**Hand-over note: driverless pallet truck**

I visited a systems integrator that equips warehouses and factories with in-house transport. They want a driverless pallet truck to sell as part of their own systems, about 150 a year. Their clients can't staff the dull runs between stores and line, but people must still be able to take the truck over on foot.

**The load**
- 2,000 kg, centred 600 mm from the fork heel, up to 1,800 mm tall with its pallet.
- Pallets to EN 13698, 1,200 x 800 mm, entered from the 800 mm side: two openings 227.5 mm wide and 100 mm high, either side of a 145 mm block.
- Pallets stand up to 50 mm out of place.
- Raise the pallet at least 90 mm, within 4 s.

**The truck**
- At most 650 mm wide, 2,500 mm long, 2,500 mm high and 800 kg, for doors and goods lifts.
- Turns within a radius of 2,200 mm.
- At least 1.2 m/s laden, on level floors.
- 7 hours on a charge, at 24 V. It charges itself at the integrator's floor docks, which have two brush contacts at 90 mm centres, for 100 A.
- Indoors and dry, IP20.

**Around it**
- Routes change every few weeks, so no guides for the truck may be laid in the floor or fixed to walls.
- People share the aisles: EN ISO 3691-4 applies, and EN ISO 13854 for gaps between moving parts.
- One walking person drives it by hand when needed. Somebody will lean on the hand control: it must take 1,000 N.

**Money**
- They can pay a price that leaves us about €20,000 to build each truck.
- One-off costs before the first truck: at most €80,000.

Processes and suppliers are open.

# The design

### What the pallet and the load fix

The forks are 85 mm high when lowered, for the 100 mm openings. They are 180 mm wide at 370 mm centres, which leaves 22 mm beside the centre block and 25 mm outside. A pallet 50 mm out of place would be hit, so a camera on the mast's back measures it before entry.

The load's centre lies 1,105 mm from the drive wheel and the load rollers 1,434 mm. With the forks lowered, the rollers take 1,105/1,434 = 77% of 19.6 kN, or 15.1 kN, and the wheel 4.5 kN. With 500 kg of the truck's own weight on it, the wheel carries about 9.4 kN.

### Layout at the brief's limits

| Question | Choice | Alternative | Why it loses |
|---|---|---|---|
| Carrying | Rollers under the forks | Counterbalanced forks | The load tips with 2,000 x 0.6 = 1,200 kg m; even 800 kg acting 1.3 m behind the heel, the limit of length, holds only 1,040 |
| Steering | One steered drive wheel | Two fixed driven wheels | They drag the rollers sideways: 15.1 kN x 0.6 = 9.1 kN |
| Steering angle | ±90° | ±60° | The nose corner sweeps 2,230 mm |
| Battery | Upright, 136 mm deep | Flat, 410 mm long | The truck grows from 2,260 to 2,534 mm |
| Finding its way | Lidar above the load | Lidar in the nose | The load hides everything behind |
| Hand control | Tiller, steering by wire | Tiller linked to the wheel | 212 N m at 455 mm needs 470 N by hand |

### Lifting both ends level

One 50 mm cylinder raises the fork frame by 120 mm. A lever below and two links above, all 200 mm long, form a parallelogram. Cranks on the lever push a rod along each fork, and the rod swings a rocker down, so the tips rise with the heel.

The cylinder lifts 19.6 kN of load and about 3.2 kN of forks and battery. Over 1,963 mm² that is 116 bar; the relief valve at 160 bar allows 31.4 kN, which leaves room for friction. At 6 l/min the ram moves 51 mm/s. An electric screw would need about 1.2 kW too, and a brake of its own; trapped oil holds the load behind a check valve.

Each rocker carries about 8 kN on a 129 mm arm, against a crank arm of 34 mm, so the rod pushes with 30 kN. The rod is 32 mm thick and 961 mm between pins: it buckles at π²EI/L² = 115 kN.

### Drive and steering on one axis

Rolling resistance at 2% of 2,700 kg is 530 N, or 61 N m at the 230 mm wheel. A 1.5 kW motor through 23:1 gives 108 N m continuously at 1.4 m/s, and 320 N m peak. The motor stands still above the steered gearbox, so its power leads never flex.

Turning the wheel on the spot needs at most 0.6 x 9.4 kN x 37.5 mm = 212 N m. The steering servo gives 300 N m through a 60:1 reducer and a 20:100 gear pair. The teeth then carry 300/0.125 = 2.4 kN, about 136 MPa at the pinion's roots. A slewing bearing with a 150 mm race carries the wheel load almost centrally.

### Gaps and cables between two frames

Fingers need at least 25 mm between the frames' side walls, and an arm 120 mm between the raised battery lid and the gantry. Frames welded to ISO 13920 class B can take 1 + 2 mm from the first gap and the lever's pivots 1 more, 4 mm in all. From the second the frames can take 3 + 2 mm, and cylinder and lid 1 each, 7 mm in all. The side walls therefore come no closer than 30 mm as drawn, and the lid stops 128 mm under the gantry. The battery rides with the forks, so its 10 mm leads cross the gap in two loops of 76 mm radius. The oil hose bends at 80 mm.

### Stopping for people

Two scanners look out through a slit in the nose and a third under the forks. Below the slit runs a foam safety edge, 80 mm deep at the front with 60 mm of travel. The 23 N m brake gives 23 x 23/0.115 = 4.6 kN at the tyre. From 0.3 m/s I estimate a laden stop in 56 mm. That would leave 4 mm of travel, where a fifth of the stop is usual. Toward an operator the controller therefore allows only 0.25 m/s: at most 56 x 0.25/0.3 = 47 mm, or 56 mm with that fifth. Both rest on my estimate, so the laden stop must be measured before release.

The foam is only 6 mm thick at the flanks. Even at the 650 mm width limit it would be 42 mm thick and crush by about 31 mm, still too little. After a trip beside a flank, and at every start, the truck therefore creeps straight for its own length before it steers.

### A tiller that people lean on

The tiller is worst loaded upright, when 1,000 N on the grips makes 639 N m at the upper bearing. The hollow 35 mm spindle sees 159 MPa, about half of S355's yield point, and its bearings, 76 mm apart, up to 9.4 kN, against a static rating of about 10. The stem bears on its stop about 27.5 mm below the hinge, so the 10 mm hinge pin takes 17.6 kN, or 112 MPa in double shear, where 42CrMo4 stands about 500.

The mast post is 50 mm square. A 200 N push at 1,800 mm bends it with only about 7 MPa; its 6 mm wall is there for M6 threads.

### Made for 150 a year

| Pieces | Material | Process | What it asks of the shape |
|---|---|---|---|
| Frames, fork channels, lever plates | S355; S235 where lightly loaded | Laser cut, some bent or rolled, welded | Flat plates; most bores that must line up are reamed after welding |
| Rockers | Cast steel | Investment cast | Fillets at the hub; a flat for the feeder |
| Pins; steering gears | 42CrMo4 | Bought quenched and tempered; turned, ground; hobbed | Plain cylinders, circlip grooves |
| Ram; gland | C45; phosphor bronze | Turned | Rod chromed, gland plain |
| Tiller housing; electrics tray | Aluminium 6061-T6 | Turned; laser cut | Bearing shoulders; flat face |
| Cover, battery lid | ABS | Vacuum formed | Draft, large radii |
| Tiller head, sensor hood | PA6-GF30 | Injection moulded | Even walls, draft |
| Throttle wings, belly button | PC-ABS | Injection moulded | One mould serves both wings |

The cost limit settles the cover. An injection mould for a piece 550 mm wide and over 700 mm high could take most of the €80,000, so only small pieces get moulds. Motors, gearbox, slewing bearing, hydraulic pack, battery, controllers and sensors are bought.

### Assembly and service

Both frames are welded and coated first. Rollers, rockers, rods and lever go into the fork frame; the drive unit is built on the bench and lowered into the drive frame. Lever, links and cylinder then join the frames, and the forks are levelled at the rods' threaded ends. Electrics, mast, tiller and covers follow.

Four screws free the drive cover. The battery lifts out behind the gantry, and its plug is reached through the lid.

### Check against the brief

| Target | Verdict |
|---|---|
| 2,000 kg at 600 mm | To be tested: estimated 110 MPa at the fork root and 160 at the ends of welds, so fatigue decides; the clients' number of lifts must be asked for, and the welds' life worked out from it before release |
| Load 1,800 mm tall | Met: raised, it ends 186 mm below the lidar's window |
| Pallet openings | Met: 15 mm in height, 22 mm at the tighter side |
| Pallet 50 mm out of place | To be tested |
| Raise 90 mm in 4 s | Met: the forks rise 120 mm in 2.4 s, the last 105 mm with the pallet |
| Width, length, height | Met: 578, 2,260 and 2,188 mm |
| 800 kg | Met: 700 kg |
| Radius 2,200 mm | Met: 1,996 mm with forks lowered, the worse case |
| 1.2 m/s | Met nose first with raised forks: 1.4 m/s; forks first, the rear scanner's view limits it to 0.3 m/s |
| 7 hours | To be tested: 24 V x 210 Ah = 5.0 kWh allows 720 W on average, but laden driving takes 530 x 1.4 = 742 W at the tyre alone; the share of laden runs must come from the integrator, and the battery be checked against it |
| Dock, 24 V | The contacts fit, at 90 mm centres and for 100 A; docking accuracy to be tested |
| IP20 | To be tested |
| No guides on floor or walls | Met by the lidar; accuracy to be tested |
| EN ISO 3691-4 | Not yet met: the flanks still lack their scanners; the rest is to be tested, with the weak spots below |
| EN ISO 13854 | To be tested: of the 30 mm between the side walls and the 128 mm for an arm, tolerances leave at least 26 and 121; both, and the linkage behind the walls, must be measured |
| 1,000 N on the hand control | To be tested: spindle and hinge pin hold, but the deck round its cable openings, the stem's 3 mm wall at its upright stop and the plastic head, about 29 MPa at its plug, are unproven and must be calculated first |
| One walking person drives it | To be tested: the tiller steers, drives and lifts, at up to 0.8 m/s away from the operator |
| 150 a year | Suits laser cutting, welding and a few small moulds |
| €20,000 and €80,000 | Not costed; laser-cut plate, formed covers, few moulds and bought drives serve it, but quotes must still be gathered |

Weak spots, all still open: the first must be mended, and the integrator has yet to say whether he can work with the others:
- The nose scanners see back only to within 17° of the flanks. With the forks lowered, someone can step in there unseen as the nose swings, so each flank needs a safety scanner of its own; only 36 mm of width is free on each side, so its place must be worked out, and its cost. The model below still lacks these scanners, and no truck may be released without them.
- With forks lowered, the rear scanner sees only between them, so the truck then keeps to 0.3 m/s.
- The tiller's belly button barely reaches past the nose. By hand, the truck therefore comes toward the operator at 0.25 m/s at most.
- The forks' pivots hang 7 mm above the floor when lowered.

design.py (build123d, millimetres) builds the pieces and their assembly, and ends with product, the parts list, where each made piece names the folder of its shop programs. Its other words: bodies: what moves as one, the first standing still; joins: how the copies of a body hold; joints: a tree, each at 0 in the pose drawn; stops: copies that meet at the end of a range; loops: pins that close a linkage; couples: gears, screws, belts and cables; followers: pushed along until they touch; rolls: how it runs on the floor; cables: drawn only; order: each copy with the way it comes from, and how far; show: about six seconds of the product at work; along: threaded on before the wire is fixed; carries: the load of its use; yearly: how many are made in a year; spec: the ratings, loads, sizes and flows of such a product; drives: what moves each axis; tools: tool points with their payload; unit: two parts of one bought reducer or screw. Part 1 of 6:

FILE: design.py
"""Driverless pallet truck for 2,000 kg. x runs across, y along the forks, z up."""
import math
from functools import cache

from build123d import *


# Plate in stock
T3, T5, T6, T8, T10, T13, T16, T19, T32 = 3.04, 4.76, 6.35, 7.94, 9.53, 12.7, 15.88, 19.05, 31.75
PITCH = {3: 0.5, 4: 0.7, 5: 0.8, 6: 1, 8: 1.25, 10: 1.5, 12: 1.75}
CLEAR = {3: 3.4, 4: 4.5, 5: 5.5, 6: 6.6, 8: 9, 10: 11}
LEAD_IN = 0.5
SIDES = (-1, 1)

# Main sizes
HALF = 275
INNER = HALF - T13
NOSE, FRONT, SEAM, BACK = -540, -200, 30, 178
FINGER_GAP, ARM_GAP = 30, 128  # EN ISO 13854 asks for 25 between the two frames, and 120 between the raised battery lid and the gantry; the rest is for tolerances
BOX_FRONT, HEEL, FORK_LENGTH = BACK + FINGER_GAP, 460, 1200
SILL, BASE, TOP = 30, 285, 1018
STEER_Y = -45

# Bumper
BAND_R, BAND_TOP, BAND_RISE, BAND_RAMP = 130, 222, 242, (-230, -120)
SLIT, SLIT_END = (68, 92), -230
STRIP_T, STRIP_AHEAD = 6, 60  # the foam edge stands so far out of the band, at the flanks and ahead; laden, the truck stops from 0.25 m/s in 47 mm
RAIL_SETBACK = 20  # room for the crushed foam
RAIL_FRONT, RAIL_R = NOSE + RAIL_SETBACK, BAND_R - RAIL_SETBACK
STRIP_LEAD = (-266, 55)
TOOL_HOLE = 32  # lets the reamer and the press through to the lever's pivots
FLOOR = 120
FLOOR_TOP = FLOOR + T19
WEB_Y = -250
SKIRT_R = 54
SCANNERS = [(s * 228, -410) for s in SIDES]
REAR_SCANNER, REAR_SCANNER_TOP = (0, 192), FLOOR - T19  # it looks out under the raised forks
SCANNER_HOLES = [(32, 32), (-32, 32), (32, -32), (-32, -32)]
CHARGE_Y, CHARGE_PAD_X = -340, 45
CHARGE_WINDOW = (160, 90)  # it takes a hand, and the charging block is its hatch
CHARGE_HOLES = [(x, CHARGE_Y + y) for x in (-96, 96) for y in (-45, 45)]
CASTORS = [(s * 190, -150) for s in SIDES]
CASTOR_HOLES = [(x, y) for x in (-32, 32) for y in (-27, 27)]
CASTOR_D, CASTOR_TRAIL = 80, 26

# Drive frame
TRACK = 185
RAIL_TOP = 325
BULKHEAD = 92
BULKHEAD_BACK = BULKHEAD + T13
DECK_TOP = 954
DECK = DECK_TOP - T13
DECK_PORTS, DECK_PORT_D = [(3, 52), (97, 52)], 40  # for the mast's and the lid's cables; the tiller's moment passes between and beside them
WELL_R = 138
PLATE_TOP = RAIL_TOP + T19
PLATE_FRONT = -166
PLATE_HOLES = [(s * TRACK, y) for s in SIDES for y in (-156, -45, 70)]

# Cover and lids
WALL = 4
COVER_DRAFT, COVER_SLOPE, COVER_TAPER = 2.6, 4, 5
COVER_TOP, BROW_R, CORNER_R = TOP - 2, 85, 56
RECESS = [(-188, 325, 48), (188, 325, 48), (181, 868, 70), (-181, 868, 70)]
RECESS_DEPTH, RECESS_SLOPE, RECESS_BLEND = 22, 62, 13
SCOOP_HALF, SCOOP_BACK, SCOOP_Z, SCOOP_SLOPE, SCOOP_DRAFT, COLLAR_R = 138, -6, 996, 40, 2, 78
SCOOP_BLEND = 10
NOTCH_HALF = 24
COVER_SCREWS = [(s * TRACK, 307) for s in SIDES]
TOP_SCREWS = [(s * 104, -75) for s in SIDES]
LID_R = 36
LID_SCREWS = [(s * 130, y) for s in SIDES for y in (55, 150)]
STOP_AT, KEY_AT = (195, 95), (-195, 95)
RESET_AT = (-150, 105)
PANEL_HOLE = 22.3  # IEC 60947-5-1 mounting hole

# Gantry and mast
PANEL_Y = BACK - T5
GANTRY_BACK, GANTRY_HALF, GANTRY_FLAT = 290, 268, 224
GANTRY_LOW, LEG_TOP, GANTRY_KNEE, GANTRY_TOP = 1146, 1170, 1369, 1430
ROOF_R = 8
TAB, TAB_HOLE = (30, 40), 28
GANTRY_TABS = [(s * x, z) for s in SIDES for x, z in ((150, GANTRY_TOP - T5 - TAB_HOLE), (150, GANTRY_LOW + T5 + TAB_HOLE))]
POST, POST_WALL, POST_R, POST_TOP = 50, 6, 10, 1700
POST_Y = PANEL_Y - POST / 2
MAST_FOOT_HOLES = [(s * 48, POST_Y + y) for s in SIDES for y in (-22, 10)]
MAST_SCREW_Z, MAST_PORT_Z = (1200, 1380), 1290
SLEEVE, SLEEVE_WALL, SLEEVE_R, SLEEVE_Z = (70, 60), 4, 6, (1540, 1820 - T6)
SLEEVE_BACK = PANEL_Y + SLEEVE_WALL
MAST_Y = SLEEVE_BACK - SLEEVE[1] / 2
SLEEVE_SCREW_Z, SLEEVE_DOWEL_Z = (1595, 1685), (1610, 1670)
CAMERA_Z, CAMERA_PITCH, CAMERA_OUT, CAMERA_SCREW_X = 1562, 35, 20, 21  # it looks down at the pallet's pockets
LAMP, LAMP_Z, LAMP_SCREW_X, LAMP_SEAT = (54, 20, 7.5), 1790, 21, 4  # one on each side of the mast, over the tiller and the load
STALK, STALK_WALL, STALK_R, GROMMET_Z = 30, 3, 5, 1890
HOOD, HOOD_LOW, LIDAR_Z = (86, 60), 1953, 2066
LIDAR_PAD, PAD_R, PAD_LOW, CABLE_HOLE = (56, 34), 12, LIDAR_Z - 3.5, 16  # the steel that the lidar stands on
LIDAR_DOWELS, LIDAR_SLOT = [(s * 19, s * 9) for s in SIDES], 5  # one stands in a hole of the lidar, the other in a slot that points at it
EYE_SCREW_Z, LIDAR_SCREWS = (32, 87), [(s * 23, 0) for s in SIDES]
LIDAR_D, LIDAR_BAND, LIDAR_TOP = 59, (2091, 2165), 2188

# Drive and steering
WHEEL_D, WHEEL_W, WHEEL_PCD = 230, 75, 80
AXLE_Z = WHEEL_D / 2
CASE_Z = (236, 266)
LAYSHAFT_X, HELICAL_RATIO, BEVEL_RATIO = 62, 4.6, 5
MODULE, GEAR_TEETH, PINION_TEETH, GEAR_FACE, BACKLASH = 2.5, 100, 20, 22, 0.15
GEAR_TOP = CASE_Z[1] + GEAR_FACE
PILOT_D, INNER_PCD, OUTER_PCD, RACE_D, SLEW_D, SLEW_H = 80, 112, 180, 150, 200, 32
SLEW_PILOT, SLEW_RECESS, SPIGOT_PLAY = 164, 4.5, 0.04  # H7/g6
MOTOR_D, MOTOR_TOP, MOTOR_PCD, MOTOR_SPIGOT = 160, 590, 200, 95
BRAKE_TOP, BRAKE_PCD, ENCODER_PCD = 640, 112, 72
PINION_ANGLE, SERVO_SPIGOT, SERVO_PCD, SERVO_TOP = 210.6, 60, 92, 600
FEEDBACK_ANGLE, FEEDBACK_SPIGOT = 340.2, 56  # the safety encoder on the steering gear
STEER_RANGE, DOG_R = 90, 110
STEER_LIMIT, STEER_END = 96, 98  # the dog reaches a limit sensor only past the working range, and still covers it at the hard stop
STOP_D, STOP_PRESS, STOP_LENGTH, DOG_LENGTH = 16, 0.03, 40, 45  # the dowels that end the steering and the tiller's swivel
PACK_AT, PACK_Z = (190, 34), 510
PACK_HOLES = [(PACK_AT[0] + s * 38, PACK_Z) for s in SIDES]

# Lift linkage
LIFT, LEVER, CRANK, CRANK_LAG = 120, 200, 76, 32
ROCKER, ROCKER_CRANK, ROCKER_LEAN, ROCKER_SWING = 130, 38, 26, 61
PIN_D, BUSH_D, SHAFT_D, SHAFT_BUSH_D, SMALL_PIN_D = 20, 23, 30, 34, 10
PIN_PLAY, AXLE_PRESS = 0.04, 0.03  # H8/f7 and R7/h6
SHIM, SHAFT_SHIM = 1.5, 2  # DIN 988, picked at assembly from 0.1 to 3 thick, so that 0.1 to 0.3 of end play is left
JAW = 33.5
JAW_OUT = JAW / 2 + T13
TUBE_D, TUBE_BORE, TUBE_HALF = 50, 32, TRACK + JAW_OUT + 0.3
SHAFT_LUG_X, SHAFT_LUG_R = TUBE_HALF + SHAFT_SHIM + 0.1 + T19 / 2, 31
SHAFT_PLAY = 0.3  # in the lugs, which are bored loose and welded on a mandrel; the shaft stands still in them
ROD_D, EYE_TAIL, STUD_REACH = 32, 48, 105
# Rod end to ISO 12240-4, series E, size 20: from the pin to the shank's end, the thread's length, the head's diameter and width, the ball's width and its face
ROD_END_LENGTH, ROD_END_THREAD, ROD_END_HEAD, BALL_W, BALL_FACE = 78, 43, (53, 13), 16, 24
ROD_END_REACH = ROD_END_LENGTH - 26  # so much of it is screwed into the ram
LINK_X, LINK_Z = 240, 760
SHELF = 200

# Forks
FORK_W, FORK_TOP, FORK_R = 180, 85, 14.5
FORK_UNDER = FORK_TOP - T6
ROD_SLOT = 250  # from the rocker's pivot; the push rod rises into it, and the laden fork sags toward the rod
RIB_X, RIB_END = 41, 1222
RIB_TAPER, RIB_TOE = 250, 6  # the length over which a rib runs out, and its depth at the end
GUSSET_FOOT, GUSSET_HEAD = 25, 90  # behind each fork's inner rib
CONDUIT, CONDUIT_WALL, CONDUIT_R, CONDUIT_X, CONDUIT_END = 14, 2, 3, 65, 1480
CONDUIT_BORE = CONDUIT - 2 * CONDUIT_WALL
TIP_LENGTH, TIP_R, NOSE_LOW = 145, 65, 52
CHANNEL_END = HEEL + FORK_LENGTH - TIP_LENGTH
ROLLER_D, ROLLER_W, TANDEM = 80, 70, 52
SPACER, SPACER_D = 6.5, 28
BOGIE_X = ROLLER_W / 2 + SHIM
BOGIE_OUT = BOGIE_X + T8
ARM_X, ARM_OUT = 51.5, 67
ENTRY, ENTRY_D = (1568, 33), 40
TIP_SENSOR_Y, TIP_SENSOR_PITCH = 1628, 18

# Battery box
HEEL_BACK = HEEL - T19
BOX_LID_H, BOX_LID_GAP = 23, 1
BOX_TOP = GANTRY_LOW - ARM_GAP - LIFT - BOX_LID_H - BOX_LID_GAP
HAND_HOLE = (333, 790)
BOX_TAB_Y = 400
BOX_INSIDE = BOX_FRONT + T16
BATTERY, BATTERY_SCREW_X = (410, 136, 500), 140  # it stands against the heel plate, and so lifts out behind the gantry
BATTERY_Z = SHELF + T13
SERVICE_WINDOW = (120, 240, 480, 580)  # x and z, from and to
BATTERY_TOP = BATTERY_Z + BATTERY[2]
HEEL_SENSOR_Z = FORK_TOP + 22  # the middle of the 44 mm deck of an EN 13698 pallet
HEEL_NOTCH = (72, 76)  # half width and top: the rear scanner's view between the lowered forks
PLUG_Y, PLUG_OPENING, PLUG_OPENING_R, PLUG_OPENING_Y = HEEL_BACK - 70, (130, 80), 20, 380

# Cylinder
CYLINDER_Z, BORE, BARREL_D, RAM_D = 230, 50, 63, 32
CAP_Z, BARREL_Z, PISTON_H, GLAND_IN, GLAND_HEAD, RAM_TOP = 26, 51, 40, 20, 10, 284
CAP_SPIGOT, OIL_POCKET = 15, (30, 2)  # the spigot keeps the seal away from the weld; the pocket lets the oil under the piston
PISTON_Z = BARREL_Z + CAP_SPIGOT
BARREL_TOP = PISTON_Z + PISTON_H + LIFT + GLAND_IN
GLAND_THREAD, SEAL_LEAD = 54, (52.4, 4.5)  # the cone that the seal's lip enters by: mouth and length
VENT_R, VENT_Z, VENT_THREAD, SPANNER_R = 23.5, 5, 6, 25.5
PORT_Z, PORT_CORE, PORT_END, OIL_WAY = 39, 11.8, 6, 8

# Tiller
FOOT_Z, FOOT_D, NECK_D, NECK_Z = (1017, 1075), (82, 70), 44, 982
SPINDLE_D, SPINDLE_BORE, SPINDLE_END, SPINDLE_FILLET = 35, 16, 842, 1.2
SPINDLE_PLAY = 0.02  # g6: the load turns with the spindle, so it slides into both inner rings by hand, and only the outer rings are pressed
HOUSING_D, HOUSING_BORE, HOUSING_FLANGE, HOUSING_PCD, HOUSING_Z = 80, 56, 120, 100, (864, 964)
TILLER_BEARING_Z = (870, 946)
SWIVEL_RANGE, SWIVEL_STOP_R, SWIVEL_ARM_W, SHOULDER_D = 90, 75, 24, 40
FELT = (66, 80, 10.5)  # bore, outside, free height
HINGE_Z, TILT_RANGE = 1135, 85
STEM, STEM_WALL, STEM_R, STEM_Z = (60, 50), 3, 6, (1100, 1362)  # tube to EN 10219: 0.5 more or less on its sides, and inner corners up to R4.2
STEM_BORE, STEM_PLAY = [side / 2 - STEM_WALL for side in STEM], 0.6  # half sizes; what goes into the tube keeps so far from its walls
ARCH_HALF, ARCH_R, ARCH_TOP, STEM_RELIEF = 21, 20, 1257, 32
LUG_OUT = 25.3
GAS_LOW, GAS_HIGH = (-20, -12), 165
# The hinge switch trips 2.5 mm in: under 14 and over 71 degrees of tilt the lug's rim forces its contacts open
HINGE_SWITCH, HINGE_SWITCH_Z, CAM_DROP, CAM_ROLLER = (16, 30), (38, 88), 4, (10, 4)
HINGE_SWITCH_X, HINGE_SWITCH_SCREWS = HINGE_SWITCH[0] / 2 - STEM_BORE[0], [(s * 10, 46) for s in SIDES]
SPINE, SPINE_TOP, GRIP_Z, BELLY_TOP = (60, 64), 1652, 1592, 1692
HEAD_PLUG, HEAD_PLUG_SCREWS = 40, [(s * 14, 1342) for s in SIDES]
HEAD_SCREWS = [(s * x, z) for s in SIDES for x, z in ((44, 1428), (50, 1490), (14, 1545), (86, 1589))]
SHIELD = [(22, 1374), (69, 1384, 30), (77, 1500, 14), (42, 1528, 40), (24, 1562)]
WING_X = (31, 50)
# x, z, half thickness and half depth along one loop of the handle
LOOP = [(51, GRIP_Z, 21, 19), (72, GRIP_Z, 20, 19), (94, 1587, 19, 18), (115, 1577, 15, 17), (127, 1556, 12, 16), (131, 1529, 11, 16),
        (127, 1497, 11, 16), (117, 1465, 13, 17), (100, 1438, 19, 19), (73, 1419, 27, 21), (40, 1412, 30, 22)]

# Electrics: x and z of the middle, width, height, depth, and the pitch of the fixing holes
TRAY_Z, TRAY_HALF = (705, 935), 250
TRAY_FRONT = BULKHEAD - T8
TRAY_HOLES = [(x, z) for x in (-95, 240) for z in (715, 925)]
TRACTION_DRIVER = (-178, 830, 140, 180, 70, 120, 160)
COMPUTER = (-10, 875, 150, 100, 55, 136, 80)
BOARD = (-20, 762, 120, 80, 1.6, 110, 70)
# The keyed plugs along the board's two long edges
BOARD_HOLE, PLUG_ROW, PLUG_H = 3.2, 30, 7
PLUGS = ({name: (x, -PLUG_ROW) for name, x in zip(("pallet", "raised", "lowered", "brake", "valve"), (-29, -12, 3, 24, 42))}
         | {name: (x, PLUG_ROW) for name, x in zip(("computer", "supply", "safety", "coil rail", "pump coil"), (-42, -25, -7, 26, 42))})
STEERING_DRIVER = (-190, 560, 100, 130, 42, 84, 114)
SPEAKER = (0, 75, 70, 70, 30, 56, 56)
CONTACTORS, CONTACTOR_HOLES = [(x, 748) for x in (78, 134, 190)], [(0, -30), (0, 30)]
CONTROL_FUSE_AT, STEERING_FUSE_AT, FUSE_HOLES = (150, 803), (-178, 722), [(-48, 0), (48, 0)]
FUSE_AT = (110, 860)  # in the battery box, ahead of the loop that flexes
SAFETY = (112, 878, 80, 100, 70, 70, 86)
SAFETY_ROWS = (("traction encoder", "rear scanner", "left tip", "right tip"), ("left scanner", "steering encoder", "right scanner", "strip"), ("traction stop", "steering stop", "tiller", "swivel"))
SOCKETS = {name: (14 * column - 21, 22 * row - 26) for row, names in enumerate(SAFETY_ROWS) for column, name in enumerate(names)}  # keyed, on the safety controller's face
CONVERTER = (194, 878, 72, 100, 55, 62, 86)
ROUTER_AT, IMU_AT = (0, 235), (-125, 58)


def turned(length, degrees):
    return Vector(length, 0).rotate(Axis.Z, degrees)


def ring(pcd, count, start=0.0, about=(0, 0)):
    return [(about[0] + p.X, about[1] + p.Y) for p in (turned(pcd / 2, start + 360 * k / count) for k in range(count))]


def corners(unit):
    x, z, *_, across, high = unit
    return [(x + i * across / 2, z + j * high / 2) for i in SIDES for j in SIDES]


def swung(start, length, degrees):
    step = turned(length, degrees)
    return (start[0] + step.X, start[1] + step.Y)


# The pivots of the linkage, as (y, z) with the forks lowered
LEVER_DIP = math.degrees(math.asin(LIFT / 2 / LEVER))
FRAME_PIVOT = (149, 166)
SHAFT = swung(FRAME_PIVOT, LEVER, -LEVER_DIP)
CRANK_PIN = swung(SHAFT, CRANK, -90 - LEVER_DIP - CRANK_LAG)
LINK_FRAME = (FRAME_PIVOT[0], LINK_Z)
LINK_BOX = swung(LINK_FRAME, LEVER, -LEVER_DIP)
ROCKER_PIVOT = (1260, 27)
BOGIE = swung(ROCKER_PIVOT, ROCKER, math.degrees(math.asin((ROLLER_D / 2 - ROCKER_PIVOT[1]) / ROCKER)))
ROD_PIN = swung(ROCKER_PIVOT, ROCKER_CRANK, 90 + ROCKER_LEAN)
ROD_WAY = (Vector(0, *ROD_PIN) - Vector(0, *CRANK_PIN)).normalized()
ROD_LENGTH = math.dist(ROD_PIN, CRANK_PIN) - STUD_REACH - EYE_TAIL
CYLINDER_LOW = (FRAME_PIVOT[0], CYLINDER_Z)
CYLINDER_HIGH = (FRAME_PIVOT[0], CYLINDER_Z + RAM_TOP + ROD_END_REACH)
HEIGHT_SENSORS = [(-JAW_OUT + T13 / 2, CYLINDER_HIGH[1] + rise) for rise in (0, LIFT)]

STEER = (0, STEER_Y)
PINION_AT = swung(STEER, MODULE * (GEAR_TEETH + PINION_TEETH) / 2, PINION_ANGLE)
SERVO_HOLES = ring(SERVO_PCD, 4, 45, PINION_AT)
FEEDBACK_AT = swung(STEER, MODULE * (GEAR_TEETH + PINION_TEETH) / 2, FEEDBACK_ANGLE)
FEEDBACK_HOLES = ring(ENCODER_PCD, 2, 0, FEEDBACK_AT)
SLEW_DOWEL = swung(STEER, OUTER_PCD / 2, 0)
HARD_STOP = STEER_END + 2 * math.degrees(math.asin(STOP_D / 2 / DOG_R))
STEER_STOPS = [swung(STEER, DOG_R, 90 + s * HARD_STOP) for s in SIDES]
STEER_SENSORS = [swung(STEER, DOG_R, 90 + s * STEER_LIMIT) for s in (-1, 0, 1)]
SWIVEL_STOPS = [swung(STEER, SWIVEL_STOP_R, -90 + s * (SWIVEL_RANGE + math.degrees(math.asin((SWIVEL_ARM_W + STOP_D) / 2 / SWIVEL_STOP_R)))) for s in SIDES]

X, Y, Z = Vector(1, 0, 0), Vector(0, 1, 0), Vector(0, 0, 1)
CUT = Mode.SUBTRACT
STANDING = (Align.CENTER, Align.CENTER, Align.MIN)


# ---------------------------------------------------------------- features


def block(x0, x1, y0, y1, z0, z1, mode=Mode.ADD, r=0, along=Axis.Z):
    """A box between these faces, with its edges along one axis rounded by r."""
    solid = Solid.make_box(abs(x1 - x0), abs(y1 - y0), abs(z1 - z0), Plane((min(x0, x1), min(y0, y1), min(z0, z1))))
    add(solid.fillet(r, solid.edges().filter_by(along)) if r else solid, mode=mode)


def boss(points, way, d, length, mode=Mode.ADD):
    with Locations(*[Plane(p, z_dir=way) for p in points]):
        Cylinder(d / 2, length, align=STANDING, mode=mode)


def drill(points, way, d, depth):
    boss(points, way, d, depth, CUT)


def ream(points, way, d, depth):
    """Through holes that fit, with a lead-in at both mouths."""
    r = d / 2
    hole = outline([(0, 0), (r + LEAD_IN, 0), (r, LEAD_IN), (r, depth - LEAD_IN), (r + LEAD_IN, depth), (0, depth)], Plane.XZ)
    with Locations(*[Plane(p, z_dir=way) for p in points]):
        add(Solid.revolve(hole.face(), 360, Axis.Z), mode=CUT)


def blind(points, way, d, depth):
    """Holes that end in the drill's point."""
    drill(points, way, d, depth)
    with Locations(*[Plane(Vector(p) + Vector(way) * depth, z_dir=way) for p in points]):
        Cone(d / 2, 0, 0.3 * d, align=STANDING, mode=CUT)


def tap(points, way, size, depth, pitch=None):
    """Blind tapped holes: the thread, and under it the core hole."""
    pitch = pitch or PITCH[size]
    drill(points, way, size, depth)
    blind(points, way, size - pitch, depth + 2 * pitch)


def outline(points, plane=Plane.XY):
    """A polygon through (u, v) or (u, v, corner radius)."""
    flat = [p[:2] for p in points]
    clockwise = sum(a[0] * b[1] - a[1] * b[0] for a, b in zip(flat, flat[1:] + flat[:1])) < 0
    with BuildSketch(plane) as sketch:
        Polygon(*(flat[::-1] if clockwise else flat), align=None)
        for u, v, r in (p for p in points if len(p) > 2 and p[2]):
            fillet(sketch.vertices().sort_by_distance((u, v, 0))[0], r)
    return sketch.sketch


def lobes(circles, plane=Plane.YZ):
    """The outline drawn tight round circles (u, v, r), given anticlockwise; r = 0 is a corner."""
    pairs = list(zip(circles, circles[1:] + circles[:1]))
    normals = [math.degrees(math.atan2(b[1] - a[1], b[0] - a[0]) - math.acos((a[2] - b[2]) / math.dist(a[:2], b[:2]))) for a, b in pairs]
    with BuildSketch(plane) as sketch:
        with BuildLine():
            for (a, b), leave, onward in zip(pairs, normals, normals[1:] + normals[:1]):
                Line(swung(a, a[2], leave), swung(b, b[2], leave))
                if b[2]:
                    ThreePointArc(swung(b, b[2], leave), swung(b, b[2], leave + (onward - leave) % 360 / 2), swung(b, b[2], onward))
        make_face()
    return sketch.sketch


def lathe(points, mode=Mode.ADD):
    """Revolves a half section of (radius, z) about the z axis."""
    revolve(outline(points, Plane.XZ), Axis.Z, mode=mode)


def rounded(width, depth, radius, z, y=0.0):
    """A level rectangle with round corners, on the centre line."""
    return outline(mirrored([(width / 2, y + s * depth / 2, radius) for s in SIDES]), Plane.XY.offset(z))


def mirrored(half):
    """The whole outline from its right half, which runs from the bottom to the top."""
    return half + [(-p[0], *p[1:]) for p in reversed(half)]


def across(y):
    """The plane of a plate that stands across the truck with its back at y; it grows toward the nose."""
    return Plane.XZ.offset(-y)


def at_x(x, points):
    return [(x, y, z) for y, z in points]


def at_y(y, points):
    return [(x, y, z) for x, z in points]


def at_z(z, points):
    return [(x, y, z) for x, y in points]


def around(centres, offsets):
    return [(x + u, y + v) for x, y in centres for u, v in offsets]


def gear_outline(teeth):
    """Involute teeth of 20 degrees, 2.25 modules deep, the first one on +x."""
    pitch_r = MODULE * teeth / 2
    base_r, root_r, tip_r = pitch_r * math.cos(math.radians(20)), pitch_r - 1.25 * MODULE, pitch_r + MODULE
    involute = lambda r: math.tan(math.acos(base_r / r)) - math.acos(base_r / r)
    half = lambda r: math.degrees((math.pi * MODULE / 2 - BACKLASH) / (2 * pitch_r) + involute(pitch_r) - involute(max(r, base_r)))
    start = max(root_r, base_r)
    radii = [start + (tip_r - start) * f for f in (0, 0.12, 0.35, 0.65, 1)]
    rising, falling = ([turned(r, s * half(r)) for r in radii] for s in SIDES)
    foot, next_foot = turned(root_r, half(start)), turned(root_r, 360 / teeth - half(start))
    tooth = [Edge.make_spline(rising), Edge.make_line(rising[-1], falling[-1]), Edge.make_spline(falling), Edge.make_line(foot, next_foot)]
    if start > root_r:
        tooth += [Edge.make_line(falling[0], foot), Edge.make_line(turned(root_r, -half(start)), rising[0])]
    return Face(Wire([edge.rotate(Axis.Z, 360 * k / teeth) for k in range(teeth) for edge in tooth]))


# ---------------------------------------------------------------- drive frame


def nose_outline(half, front, radius, back, z):
    return outline(mirrored([(half, front, radius), (half, back)]), Plane.XY.offset(z))


@cache
def make_side_plate():
    """The side of the drive frame, which runs on as the gantry's leg. Nothing of it hangs lower than the gantry over the battery box."""
    with BuildPart() as part:
        edge = [(SEAM, SILL), (BACK, SILL), (BACK, GANTRY_LOW, 20), (GANTRY_BACK, GANTRY_LOW), (GANTRY_BACK, LEG_TOP), (PANEL_Y, LEG_TOP), (66, 1044, 150), (SEAM, 965, 150)]
        extrude(outline(edge, Plane.YZ), T13 / 2, both=True)
        drill(at_x(-T13 / 2, [LINK_FRAME]), X, STUB_SPIGOT + 0.2, T13)
        drill(at_x(-T13 / 2, [FRAME_PIVOT]), X, TOOL_HOLE, T13)
    return part.part


@cache
def make_bumper_band():
    with BuildPart() as part:
        extrude(nose_outline(HALF + T8, NOSE, BAND_R, BACK, SILL), BAND_RISE - SILL)
        extrude(nose_outline(HALF, NOSE + T8, BAND_R - T8, BACK, SILL), BAND_RISE - SILL, mode=CUT)
        rim = [(NOSE - 1, BAND_TOP), (BAND_RAMP[0], BAND_TOP, 150), (BAND_RAMP[1], BAND_RISE, 150), (BACK + 1, BAND_RISE), (BACK + 1, BASE), (NOSE - 1, BASE)]
        extrude(outline(rim, Plane.YZ), HALF + T8, both=True, mode=CUT)
        block(-HALF - T8, HALF + T8, NOSE - 20, SLIT_END, 0, SLIT[1], CUT, r=8, along=Axis.X)
        drill(at_x(-HALF - T8, [FRAME_PIVOT]), X, TOOL_HOLE, 2 * (HALF + T8))
    return part.part


@cache
def make_bumper_rail():
    """Under the scanners' slit; it carries the foam safety edge."""
    with BuildPart() as part:
        extrude(nose_outline(HALF + T8, RAIL_FRONT, RAIL_R, SLIT_END, SILL), SLIT[0] - SILL)
        extrude(nose_outline(HALF, RAIL_FRONT + T8, RAIL_R - T8, SLIT_END, SILL), SLIT[0] - SILL, mode=CUT)
        drill(at_x(HALF, [STRIP_LEAD]), X, 8, T8)
    return part.part


@cache
def make_skirt():
    with BuildPart() as part:
        extrude(nose_outline(HALF, FRONT, SKIRT_R + T6, SEAM, FLOOR_TOP), BASE - FLOOR_TOP)
        extrude(nose_outline(HALF - T6, FRONT + T6, SKIRT_R, SEAM, FLOOR_TOP), BASE - FLOOR_TOP, mode=CUT)
    return part.part


@cache
def make_floor():
    with BuildPart() as part:
        edge = [(HALF, NOSE + T8, BAND_R - T8), (HALF, SEAM), (INNER, SEAM), (INNER, BULKHEAD)]
        extrude(outline(mirrored(edge), Plane.XY.offset(FLOOR)), T19)
        drill(at_z(FLOOR, [STEER]), Z, 2 * WELL_R, T19)
        block(-100, 100, STEER_Y, BULKHEAD, FLOOR, FLOOR_TOP, CUT)
        block(40, 128, -182, -100, FLOOR, FLOOR_TOP, CUT, r=10)
        drill(at_z(FLOOR, around(CASTORS, CASTOR_HOLES)), Z, 8, T19)
        tap(at_z(FLOOR, around(SCANNERS, SCANNER_HOLES)), Z, 5, 11)
    return part.part


@cache
def make_belly():
    with BuildPart() as part:
        extrude(nose_outline(HALF, RAIL_FRONT + T8, RAIL_R - T8, WEB_Y, SILL), T13)
        for x, y in SCANNERS:
            block(x - math.copysign(46, x), 2 * x, y - 46, y + 46, SILL, SILL + T13, CUT, r=10)
        extrude(rounded(*CHARGE_WINDOW, 15, SILL, CHARGE_Y), T13, mode=CUT)
        drill(at_z(SILL, CHARGE_HOLES), Z, 6, T13)
    return part.part


@cache
def make_web():
    with BuildPart() as part:
        block(-HALF, HALF, WEB_Y, WEB_Y + T8, SILL, FLOOR)
        block(55, 135, WEB_Y, WEB_Y + T8, 66, 110, CUT, r=10, along=Axis.Y)
        drill(at_y(WEB_Y, corners(SPEAKER)), Y, 5, T8)
    return part.part


@cache
def make_scanner_bracket():
    """Welded under the bulkhead."""
    with BuildPart() as part:
        block(-45, 45, BULKHEAD, REAR_SCANNER[1] + 42, REAR_SCANNER_TOP, FLOOR, r=8)
        tap(at_z(REAR_SCANNER_TOP, around([REAR_SCANNER], SCANNER_HOLES)), Z, 5, 11)
    return part.part


RAIL_LUG = FRAME_PIVOT[1] - FLOOR_TOP


@cache
def make_rail():
    """Carries the drive plate."""
    y, z = FRAME_PIVOT
    with BuildPart() as part:
        edge = [(FRONT + T6, FLOOR_TOP), (y, FLOOR_TOP), (y, z + RAIL_LUG), (BULKHEAD, z + RAIL_LUG), (BULKHEAD, RAIL_TOP),
                (FRONT + 14, RAIL_TOP), (FRONT + WALL, RAIL_TOP - 8), (FRONT + WALL, BASE + 8), (FRONT + T6, BASE + 4)]
        extrude(outline(edge, Plane.YZ), T19 / 2, both=True)
        boss([(-T19 / 2, y, z)], X, 2 * RAIL_LUG, T19)
        ream([(-T19 / 2, y, z)], X, BUSH_D, T19)
        tap([(0, y, RAIL_TOP) for x, y in PLATE_HOLES if x > 0], -Z, 10, 19)
        tap([(0, FRONT + WALL, COVER_SCREWS[0][1])], Y, 6, 14)
    return part.part


WINDOW, WINDOW_R, WINDOW_X, FRAME_WINDOW_Z, BOX_WINDOW_Z = (120, 54), 15, 105, 657, 795


def window(x, z, y0, y1, grow=0.0, mode=CUT):
    """The opening that cables pass from one frame to the other, so much larger all round."""
    block(x - WINDOW[0] / 2 - grow, x + WINDOW[0] / 2 + grow, y0, y1, z - WINDOW[1] / 2 - grow, z + WINDOW[1] / 2 + grow, mode, WINDOW_R + grow, Axis.Y)


@cache
def make_bulkhead():
    with BuildPart() as part:
        block(-INNER, INNER, BULKHEAD, BULKHEAD_BACK, FLOOR, DECK)
        for s in SIDES:
            block(s * TRACK - T19 / 2 - 0.2, s * TRACK + T19 / 2 + 0.2, BULKHEAD, BULKHEAD_BACK, FLOOR_TOP - 0.2, FLOOR_TOP + 2 * RAIL_LUG + 0.2, CUT)
            window(s * WINDOW_X, FRAME_WINDOW_Z, BULKHEAD, BULKHEAD_BACK)
        drill(at_y(BULKHEAD, [(PACK_AT[0], PACK_Z)]), Y, 32, T13)
        drill(at_y(BULKHEAD, PACK_HOLES), Y, CLEAR[10], T13)
        drill(at_y(BULKHEAD, HEIGHT_SENSORS), Y, 12, T13)
        drill(at_y(BULKHEAD, TRAY_HOLES), Y, 6, T13)
        drill(at_y(BULKHEAD, corners(STEERING_DRIVER)), Y, 5, T13)
    return part.part


@cache
def make_cylinder_lug():
    y, z = CYLINDER_LOW
    with BuildPart() as part:
        extrude(lobes([(y, z, 22), (BULKHEAD_BACK, z + 22, 0), (BULKHEAD_BACK, z - 80, 0)]), T13 / 2, both=True)
        ream([(-T13 / 2, y, z)], X, PIN_D, T13)
    return part.part


@cache
def make_deck():
    with BuildPart() as part:
        extrude(outline(mirrored([(125, -110, 20), (INNER - 15, SEAM + 2), (INNER, SEAM + 2), (INNER, BACK)]), Plane.XY.offset(DECK)), T13)
        drill(at_z(DECK, [STEER]), Z, HOUSING_D + 0.4, T13)
        drill(at_z(DECK, DECK_PORTS), Z, DECK_PORT_D, T13)
        drill(at_z(DECK, ring(HOUSING_PCD, 4, 45, STEER) + TOP_SCREWS + LID_SCREWS), Z, 6, T13)
        drill(at_z(DECK, MAST_FOOT_HOLES), Z, 8, T13)
        ream(at_z(DECK, SWIVEL_STOPS), Z, STOP_D - STOP_PRESS, T13)
    return part.part


STUB_SPIGOT, STUB_COLLAR = 16, 32


@cache
def make_link_stub():
    """The pivot of an upper link. z = 0 is the wall's inner face."""
    seat, r = INNER - LINK_X - T16 - 0.2, (PIN_D - PIN_PLAY) / 2
    with BuildPart() as part:
        lathe([(0, -T13), (STUB_SPIGOT / 2 - 0.5, -T13), (STUB_SPIGOT / 2, 0.5 - T13), (STUB_SPIGOT / 2, 0), (STUB_COLLAR / 2, 0), (STUB_COLLAR / 2, seat), (r, seat), *pin_end(PIN_D, INNER - LINK_X + SHIM + CLIP_GAP, 1)])
    return part.part


# ---------------------------------------------------------------- gantry and mast


def gantry_outline(inset, low):
    chamfer = math.atan2(GANTRY_TOP - GANTRY_KNEE, GANTRY_HALF - GANTRY_FLAT)
    knee, flat = GANTRY_KNEE - inset * math.tan((math.pi / 2 - chamfer) / 2), GANTRY_FLAT - inset * math.tan(chamfer / 2)
    r = ROOF_R + T5 - inset
    return [(GANTRY_HALF - inset, low), (GANTRY_HALF - inset, knee, r), (flat, GANTRY_TOP - inset, r)]


@cache
def make_gantry_panel():
    with BuildPart() as part:
        extrude(outline(mirrored([(INNER, DECK_TOP), (INNER, LEG_TOP)] + gantry_outline(0, LEG_TOP)), across(BACK)), T5)
        extrude(outline(mirrored([(249, TOP, 3), (237, 1107, 10), (218, 1127, 5), (216, GANTRY_LOW, 3)]), across(BACK)), T5, mode=CUT)
        drill([(0, PANEL_Y, z) for z in MAST_SCREW_Z], Y, CLEAR[6], T5)
        drill([(0, PANEL_Y, MAST_PORT_Z)], Y, 16, T5)
    return part.part


@cache
def make_gantry_roof():
    with BuildPart() as part:
        extrude(outline(mirrored(gantry_outline(0, LEG_TOP)), across(GANTRY_BACK)), GANTRY_BACK - BACK)
        extrude(outline(mirrored(gantry_outline(T5, LEG_TOP)), across(GANTRY_BACK)), GANTRY_BACK - BACK, mode=CUT)
    return part.part


ROUTER_HOLES = around([ROUTER_AT], [(-62, 0), (62, 0)])


@cache
def make_gantry_floor():
    with BuildPart() as part:
        block(-INNER, INNER, BACK, GANTRY_BACK, GANTRY_LOW, GANTRY_LOW + T5)
        drill(at_z(GANTRY_LOW, ROUTER_HOLES), Z, 4, T5)
    return part.part


BACK_T = 3


@cache
def make_gantry_back():
    """Of plastic, so that the radio's aerials see out."""
    with BuildPart() as part:
        extrude(outline(mirrored(gantry_outline(T5 + 1.5, GANTRY_LOW + T5 + 1)), across(GANTRY_BACK)), BACK_T)
        drill(at_y(GANTRY_BACK, GANTRY_TABS), -Y, CLEAR[6], BACK_T)
    return part.part


@cache
def make_tab():
    """A welded screw tab, about its hole."""
    with BuildPart() as part:
        extrude(outline(mirrored([(TAB[0] / 2, -TAB_HOLE), (TAB[0] / 2, TAB[1] - TAB_HOLE, 8)])), -T6)
        drill([(0, 0, 0)], -Z, 6, T6)
    return part.part


def box_tube(width, depth, wall, radius, z0, z1):
    block(-width / 2, width / 2, -depth / 2, depth / 2, z0, z1, r=radius)
    block(wall - width / 2, width / 2 - wall, wall - depth / 2, depth / 2 - wall, z0, z1, CUT, r=radius - wall)


MAST_FOOT_TOP = DECK_TOP + T10
MAST_OUTLET_Z = MAST_FOOT_TOP + 24
DOWEL_PRESS, DOWEL_PLAY = 0.02, 0.02


@cache
def make_mast_foot():
    with BuildPart() as part:
        block(-62, 62, -36, POST / 2, DECK_TOP, MAST_FOOT_TOP, r=6)
        drill([(x, y - POST_Y, DECK_TOP) for x, y in MAST_FOOT_HOLES], Z, CLEAR[8], T10)
    return part.part


@cache
def make_mast_post():
    with BuildPart() as part:
        box_tube(POST, POST, POST_WALL, POST_R, MAST_FOOT_TOP, POST_TOP)
        drill([(0, -POST / 2, MAST_OUTLET_Z)], Y, 25, POST_WALL)
        drill([(0, POST / 2, z) for z in (MAST_PORT_Z, CAMERA_Z)], -Y, 16, POST_WALL)
        drill([(0, POST / 2, z) for z in MAST_SCREW_Z + SLEEVE_SCREW_Z], -Y, 6, POST_WALL)
        drill([(0, POST / 2, z) for z in SLEEVE_DOWEL_Z], -Y, 6 - DOWEL_PRESS, POST_WALL)
    return part.part


@cache
def make_mast_sleeve():
    with BuildPart() as part:
        box_tube(*SLEEVE, SLEEVE_WALL, SLEEVE_R, *SLEEVE_Z)
        drill([(0, SLEEVE[1] / 2, z) for z in SLEEVE_SCREW_Z], -Y, CLEAR[6], SLEEVE_WALL)
        drill([(0, SLEEVE[1] / 2, CAMERA_Z)], -Y, 16, SLEEVE_WALL)
        drill([(0, SLEEVE[1] / 2, z) for z in SLEEVE_DOWEL_Z], -Y, 6 + DOWEL_PLAY, SLEEVE_WALL)
        drill([(0, SLEEVE[1] / 2, LAMP_Z)], -Y, 10, SLEEVE[1])
        drill([(s * LAMP_SCREW_X, SLEEVE[1] / 2, LAMP_Z) for s in SIDES], -Y, 3, SLEEVE[1])
    return part.part


@cache
def make_camera_cheek():
    """Two of these, welded on the sleeve's back, pitch the pallet camera."""
    low, top = (swung((CAMERA_OUT, 0), s * 19, 90 - CAMERA_PITCH) for s in SIDES)
    with BuildPart() as part:
        extrude(outline([(0, low[1]), low, top, (0, top[1])], Plane.YZ), T10 / 2, both=True)
        tap([(0, CAMERA_OUT, 0)], -Y.rotate(Axis.X, -CAMERA_PITCH), 4, 10)
    return part.part


@cache
def make_mast_cap():
    with BuildPart() as part:
        block(1 - SLEEVE[0] / 2, SLEEVE[0] / 2 - 1, 1 - SLEEVE[1] / 2, SLEEVE[1] / 2 - 1, 0, T6, r=SLEEVE_R - 1)
        drill([(0, 0, 0)], Z, 22, T6)
    return part.part


@cache
def make_mast_stalk():
    with BuildPart() as part:
        box_tube(STALK, STALK, STALK_WALL, STALK_R, SLEEVE_Z[1] + T6, LIDAR_Z - T10)
        drill([(0, -STALK / 2, GROMMET_Z)], Y, 12, STALK_WALL)
    return part.part


@cache
def make_stalk_cap():
    """Its pad stands through the hood: the lidar is dowelled to the steel, and gives it its heat."""
    with BuildPart() as part:
        block(-35.5, 35.5, -20, 20, LIDAR_Z - T10, PAD_LOW, r=8)
        extrude(rounded(*LIDAR_PAD, PAD_R, PAD_LOW), LIDAR_Z - PAD_LOW)
        drill([(0, 0, LIDAR_Z)], -Z, CABLE_HOLE, T10)
        drill(at_z(LIDAR_Z, LIDAR_SCREWS), -Z, CLEAR[4], T10)
        drill(at_z(LIDAR_Z, LIDAR_DOWELS), -Z, 4 - DOWEL_PRESS, T10)
    return part.part


# ---------------------------------------------------------------- fork frame


@cache
def make_fork():
    half, (y, z) = FORK_W / 2, ROCKER_PIVOT
    with BuildPart() as part:
        extrude(outline(mirrored([(half, 0), (half, FORK_TOP, FORK_R + T6)]), across(CHANNEL_END)), CHANNEL_END - HEEL)
        extrude(outline(mirrored([(half - T6, 0), (half - T6, FORK_UNDER, FORK_R)]), across(CHANNEL_END)), CHANNEL_END - HEEL, mode=CUT)
        with BuildSketch(Plane.YZ):
            add(outline([(HEEL, SILL), (CHANNEL_END, SILL), (CHANNEL_END, FORK_TOP), (HEEL, FORK_TOP)]))
            add(lobes([(y, z, 19), (y + 70, SILL, 0), (y, z + 25, 0), (y - 70, SILL, 0)], Plane.XY))
        extrude(amount=half, both=True, mode=Mode.INTERSECT)
        block(-45, 45, BOGIE[0] - 80, BOGIE[0] + 80, FORK_UNDER, FORK_TOP, CUT, r=12)
        block(-38, 38, y - 46, y + 32, FORK_UNDER, FORK_TOP, CUT, r=8)
        block(-14, 14, y - ROD_SLOT, y, FORK_UNDER, FORK_TOP, CUT, r=10)
        ream([(-half, y, z)], X, PIN_D, FORK_W)
    return part.part


@cache
def make_fork_rib():
    """Two of these stiffen each fork from the heel to the rocker. It runs out in a taper, so that its end doesn't pry on the fork's top."""
    with BuildPart() as part:
        edge = [(HEEL, SILL), (RIB_END - RIB_TAPER, SILL), (RIB_END, FORK_UNDER - RIB_TOE), (RIB_END, FORK_UNDER), (HEEL, FORK_UNDER)]
        extrude(outline(edge, Plane.YZ), T19 / 2, both=True)
    return part.part


@cache
def make_fork_conduit():
    """Leads the tip sensor's cable past rocker and rollers."""
    with BuildPart() as part:
        box_tube(CONDUIT, CONDUIT, CONDUIT_WALL, CONDUIT_R, 0, CONDUIT_END - HEEL)
    return part.part


TIP_CENTRE, TIP_HALF = HEEL + FORK_LENGTH - TIP_R, FORK_W / 2
TIP_SENSOR_HOLES = [(s * TIP_SENSOR_PITCH / 2, TIP_SENSOR_Y) for s in SIDES]
BEAM_Z = 66


@cache
def make_fork_tip():
    with BuildPart() as part:
        extrude(lobes([(-TIP_HALF, CHANNEL_END, 0), (TIP_HALF, CHANNEL_END, 0), (0, TIP_CENTRE, TIP_R)], Plane.XY.offset(FORK_UNDER)), T6)
        drill(at_z(FORK_UNDER, TIP_SENSOR_HOLES), Z, 3, T6)
    return part.part


@cache
def make_fork_nose():
    """The band under the tip. It is butt welded to the channel's flanges, and rises toward the front, to ride into the pallet."""
    centre, reach = (0, TIP_CENTRE), math.hypot(TIP_HALF, TIP_CENTRE - CHANNEL_END)
    splay = math.degrees(math.acos(TIP_R / reach) - math.atan2(TIP_CENTRE - CHANNEL_END, TIP_HALF))
    leg = math.sqrt(reach**2 - TIP_R**2) - T5 * math.tan(math.radians(splay))
    with BuildPart() as part:
        flank = Plane((*swung(centre, TIP_R - T5, splay), 0), x_dir=turned(1, splay + 90), z_dir=turned(1, splay))
        extrude(outline([(0, NOSE_LOW), (0, FORK_UNDER), (-leg, FORK_UNDER), (-leg, SILL + 2)], flank), T5)
        mirror(about=Plane.YZ)
        section = Plane((*centre, 0), x_dir=turned(1, splay), z_dir=turned(1, splay - 90))
        revolve(outline([(TIP_R - T5, NOSE_LOW), (TIP_R, NOSE_LOW), (TIP_R, FORK_UNDER), (TIP_R - T5, FORK_UNDER)], section), Axis((*centre, 0), Z), 180 - 2 * splay)
        drill([(0, TIP_CENTRE + TIP_R, BEAM_Z)], -Y, 12, 2 * T5)
    return part.part


PIVOT_BLOCK_X, SPRING_PIN = FORK_W / 2 - T6 - T16 / 2, (6, 32)
PIVOT_BLOCK_TOP, PIVOT_TAIL, PIVOT_TOE = 58, 200, 8  # its tail runs out toward the heel, beside the rib's taper


@cache
def make_pivot_block():
    y, z = ROCKER_PIVOT
    with BuildPart() as part:
        extrude(lobes([(y, z, 19), (y + 50, 36, 0), (y + 50, PIVOT_BLOCK_TOP, 0), (y - PIVOT_TAIL, PIVOT_BLOCK_TOP, 0), (y - PIVOT_TAIL, PIVOT_BLOCK_TOP - PIVOT_TOE, 0)]), T16 / 2, both=True)
        drill([(-T16 / 2, y, z)], X, PIN_D, T16)
        drill([(0, y, 0)], Z, SPRING_PIN[0], FORK_UNDER)
    return part.part


@cache
def make_entry_lug():
    y, z = ENTRY
    with BuildPart() as part:
        extrude(lobes([(y, z, 12), (y + 20, FORK_UNDER, 0), (y - 20, FORK_UNDER, 0)]), T6 / 2, both=True)
        ream([(-T6 / 2, y, z)], X, SMALL_PIN_D, T6)
    return part.part


FORK_CABLE = (TRACK - CONDUIT_X, FORK_UNDER - CONDUIT / 2)
BATTERY_SCREWS = [(s * BATTERY_SCREW_X, BATTERY_TOP + 22) for s in SIDES]


@cache
def make_heel_plate():
    with BuildPart() as part:
        block(-HALF, HALF, HEEL_BACK, HEEL, SILL, BOX_TOP)
        for s in SIDES:
            block(s * TRACK - 22, s * TRACK + 22, HEEL_BACK, HEEL, 0, FORK_UNDER, CUT, r=8, along=Axis.Y)
            drill([(s * FORK_CABLE[0], HEEL_BACK, FORK_CABLE[1])], Y, CONDUIT_BORE, T19)
        block(-HEEL_NOTCH[0], HEEL_NOTCH[0], HEEL_BACK, HEEL, 0, HEEL_NOTCH[1], CUT, r=12, along=Axis.Y)
        drill([(0, HEEL_BACK, HEEL_SENSOR_Z)], Y, 12, T19)
        tap(at_y(HEEL_BACK, BATTERY_SCREWS), Y, 8, 13)
    return part.part


@cache
def make_box_side():
    with BuildPart() as part:
        extrude(outline([(BOX_FRONT, SILL), (HEEL_BACK, SILL), (HEEL_BACK, BOX_TOP), (BOX_FRONT, BOX_TOP, 6)], Plane.YZ), T13 / 2, both=True)
        with BuildSketch(Plane.YZ):
            with Locations(HAND_HOLE):
                SlotOverall(90, 28)
        extrude(amount=T13 / 2, both=True, mode=CUT)
        drill(at_x(-T13 / 2, [LINK_BOX]), X, STUB_SPIGOT + 0.2, T13)
        drill(at_x(-T13 / 2, [SHAFT]), X, SHAFT_D + 2, T13)
    return part.part

@cache
def make_box_front():
    """The upper links lift out of its notches."""
    x0, x1, z0, z1 = SERVICE_WINDOW
    with BuildPart() as part:
        block(-INNER, INNER, BOX_FRONT, BOX_INSIDE, SHELF, BOX_TOP)
        for s in SIDES:
            block(s * (LINK_X - 48), s * HALF, BOX_FRONT, BOX_INSIDE, LINK_Z - LIFT - 25, TOP, CUT, r=10, along=Axis.Y)
            block(s * x0, s * x1, BOX_FRONT, BOX_INSIDE, z0, z1, CUT, r=WINDOW_R, along=Axis.Y)
            window(s * WINDOW_X, BOX_WINDOW_Z, BOX_FRONT, BOX_INSIDE)
        drill(at_y(BOX_FRONT, around([FUSE_AT], FUSE_HOLES)), Y, 5, T16)
    return part.part


@cache
def make_shelf():
    with BuildPart() as part:
        block(-INNER, INNER, BOX_INSIDE, HEEL_BACK, SHELF, BATTERY_Z)
    return part.part


@cache
def make_battery_stop():
    """Keeps the battery's foot against the heel plate."""
    back = HEEL_BACK - BATTERY[1] - 2
    with BuildPart() as part:
        block(-150, 150, back - T10, back, BATTERY_Z, BATTERY_Z + 30)
    return part.part


@cache
def make_shaft_lug():
    """It carries the lever's shaft, and backs the fork's outer rib over its whole depth."""
    y, z = SHAFT
    with BuildPart() as part:
        edge = [(y - SHAFT_LUG_R, z - SHAFT_LUG_R, 24), (y + 20, z - SHAFT_LUG_R, 20), (HEEL_BACK - GUSSET_FOOT, SILL), (HEEL_BACK, SILL), (HEEL_BACK, SHELF), (y - SHAFT_LUG_R, SHELF)]
        extrude(outline(edge, Plane.YZ), T19 / 2, both=True)
        drill([(-T19 / 2, y, z)], X, SHAFT_D + SHAFT_PLAY, T19)
        drill([(0, y, z)], -Z, 8, SHAFT_LUG_R)
    return part.part


@cache
def make_heel_gusset():
    """It backs the fork's inner rib, and takes its pull up into the shelf."""
    with BuildPart() as part:
        extrude(outline([(HEEL_BACK - GUSSET_FOOT, SILL), (HEEL_BACK, SILL), (HEEL_BACK, SHELF), (HEEL_BACK - GUSSET_HEAD, SHELF)], Plane.YZ), T19 / 2, both=True)
    return part.part


@cache
def make_carrier():
    """The cylinder lifts the fork frame by two of these."""
    y, z = CYLINDER_HIGH
    with BuildPart() as part:
        extrude(lobes([(y, z, 22), (BOX_FRONT, z - 40, 0), (BOX_FRONT, z + 200, 0), (BOX_FRONT - 12, z + 200, 0)]), T13 / 2, both=True)
        ream([(-T13 / 2, y, z)], X, PIN_D, T13)
    return part.part


# ---------------------------------------------------------------- lift linkage

CIRCLIP = {10: (9.6, 1.1, 1), 20: (19, 1.3, 1.2), 35: (33, 1.6, 1.5)}  # DIN 471: groove's diameter and width, ring's thickness
PIN_HEAD = {10: (14, 2), 20: (26, 3)}
PIN_TAIL, CLIP_GAP = 2.3, 0.1


def pin_end(d, groove_at, way, play=PIN_PLAY):
    """Half section of a pin's end, from its circlip groove to the axis."""
    (root, width, _), r = CIRCLIP[d], (d - play) / 2
    steps = [(r, 0), (root / 2, 0), (root / 2, width), (r, width), (r, width + PIN_TAIL - 0.8), (r - 0.8, width + PIN_TAIL), (0, width + PIN_TAIL)]
    return [(radius, groove_at + way * z) for radius, z in steps]


def headed_pin(d, grip, play=PIN_PLAY):
    """z = 0 is the underside of the head."""
    head, high = PIN_HEAD[d]
    with BuildPart() as part:
        lathe([(0, -high), (head / 2 - 0.5, -high), (head / 2, 0.5 - high), (head / 2, 0), ((d - play) / 2, 0), *pin_end(d, grip + CLIP_GAP, 1, play)])
    return part.part


def plain_pin(d, length):
    with BuildPart() as part:
        Cylinder((d - PIN_PLAY) / 2, length)
        chamfer(part.edges().filter_by(GeomType.CIRCLE), 1)
    return part.part


def sleeve(bore, outside, length, edge=0.0):
    """A plain ring from z = 0 up."""
    with BuildPart() as part:
        Cylinder(outside / 2, length, align=STANDING)
        drill([(0, 0, 0)], Z, bore, length)
        if edge:
            chamfer(part.edges().filter_by(GeomType.CIRCLE), edge)
    return part.part


@cache
def make_clevis_pin():
    return headed_pin(PIN_D, 2 * JAW_OUT + SHIM)


@cache
def make_bogie_pin():
    return headed_pin(PIN_D, 2 * ARM_OUT + SHIM)


@cache
def make_roller_axle():
    return headed_pin(PIN_D, 2 * BOGIE_OUT + SHIM, 0)


@cache
def make_small_pin():
    return headed_pin(SMALL_PIN_D, STEM[0])


@cache
def make_rocker_pin():
    """A spring pin through each end keeps it from turning and from walking."""
    with BuildPart() as part:
        add(plain_pin(PIN_D, FORK_W))
        drill([(-PIN_D / 2, 0, s * PIVOT_BLOCK_X) for s in SIDES], X, SPRING_PIN[0], PIN_D)
    return part.part


SHAFT_POCKET = (8.5, 4)


@cache
def make_lever_shaft():
    """The set screws, fitted with threadlocker, stand in its two pockets and take up its play in the lugs."""
    with BuildPart() as part:
        add(plain_pin(SHAFT_D, 2 * HALF))
        blind([(-SHAFT_D / 2, 0, s * SHAFT_LUG_X) for s in SIDES], X, *SHAFT_POCKET)
    return part.part


@cache
def make_spacer():
    return sleeve(PIN_D + 0.2, SPACER_D, SPACER, 0.3)


@cache
def make_ram_spacer():
    """Two of these centre the rod end's ball between the carriers."""
    return sleeve(PIN_D + 0.2, BALL_FACE + 1, (JAW - BALL_W) / 2 - 0.25, 0.3)


BEARING_6204, BEARING_6007 = (20, 47, 14), (35, 62, 14)
RING_PRESS = 0.025  # P7 on outer rings


@cache
def make_bearing_spacer():
    return sleeve(PIN_D + 0.2, SPACER_D, ROLLER_W - 2 * BEARING_6204[2], 0.3)


@cache
def make_entry_roller():
    return sleeve(SMALL_PIN_D + 0.2, ENTRY_D, STEM[0] - 2 * T6 - 1, 1)


SHAFT_BUSH_LENGTH = 30


@cache
def make_lever_tube():
    seat, bore, r = SHAFT_BUSH_D / 2, TUBE_BORE / 2, TUBE_D / 2
    with BuildPart() as part:
        end = [(bore, TUBE_HALF - SHAFT_BUSH_LENGTH), (seat, TUBE_HALF - SHAFT_BUSH_LENGTH), (seat, TUBE_HALF - 0.5), (seat + 0.5, TUBE_HALF), (r, TUBE_HALF)]
        lathe(end + [(radius, -z) for radius, z in reversed(end)])
    return part.part


def from_point(point, origin):
    return (point[0] - origin[0], point[1] - origin[1])


@cache
def make_lever_plate():
    arm, crank = from_point(FRAME_PIVOT, SHAFT), from_point(CRANK_PIN, SHAFT)
    with BuildPart() as part:
        extrude(lobes([(0, 0, 38), (*arm, 24), (*crank, 22)]), T13 / 2, both=True)
        drill([(-T13 / 2, 0, 0)], X, TUBE_D + 0.4, T13)
        ream(at_x(-T13 / 2, [arm, crank]), X, PIN_D, T13)
    return part.part
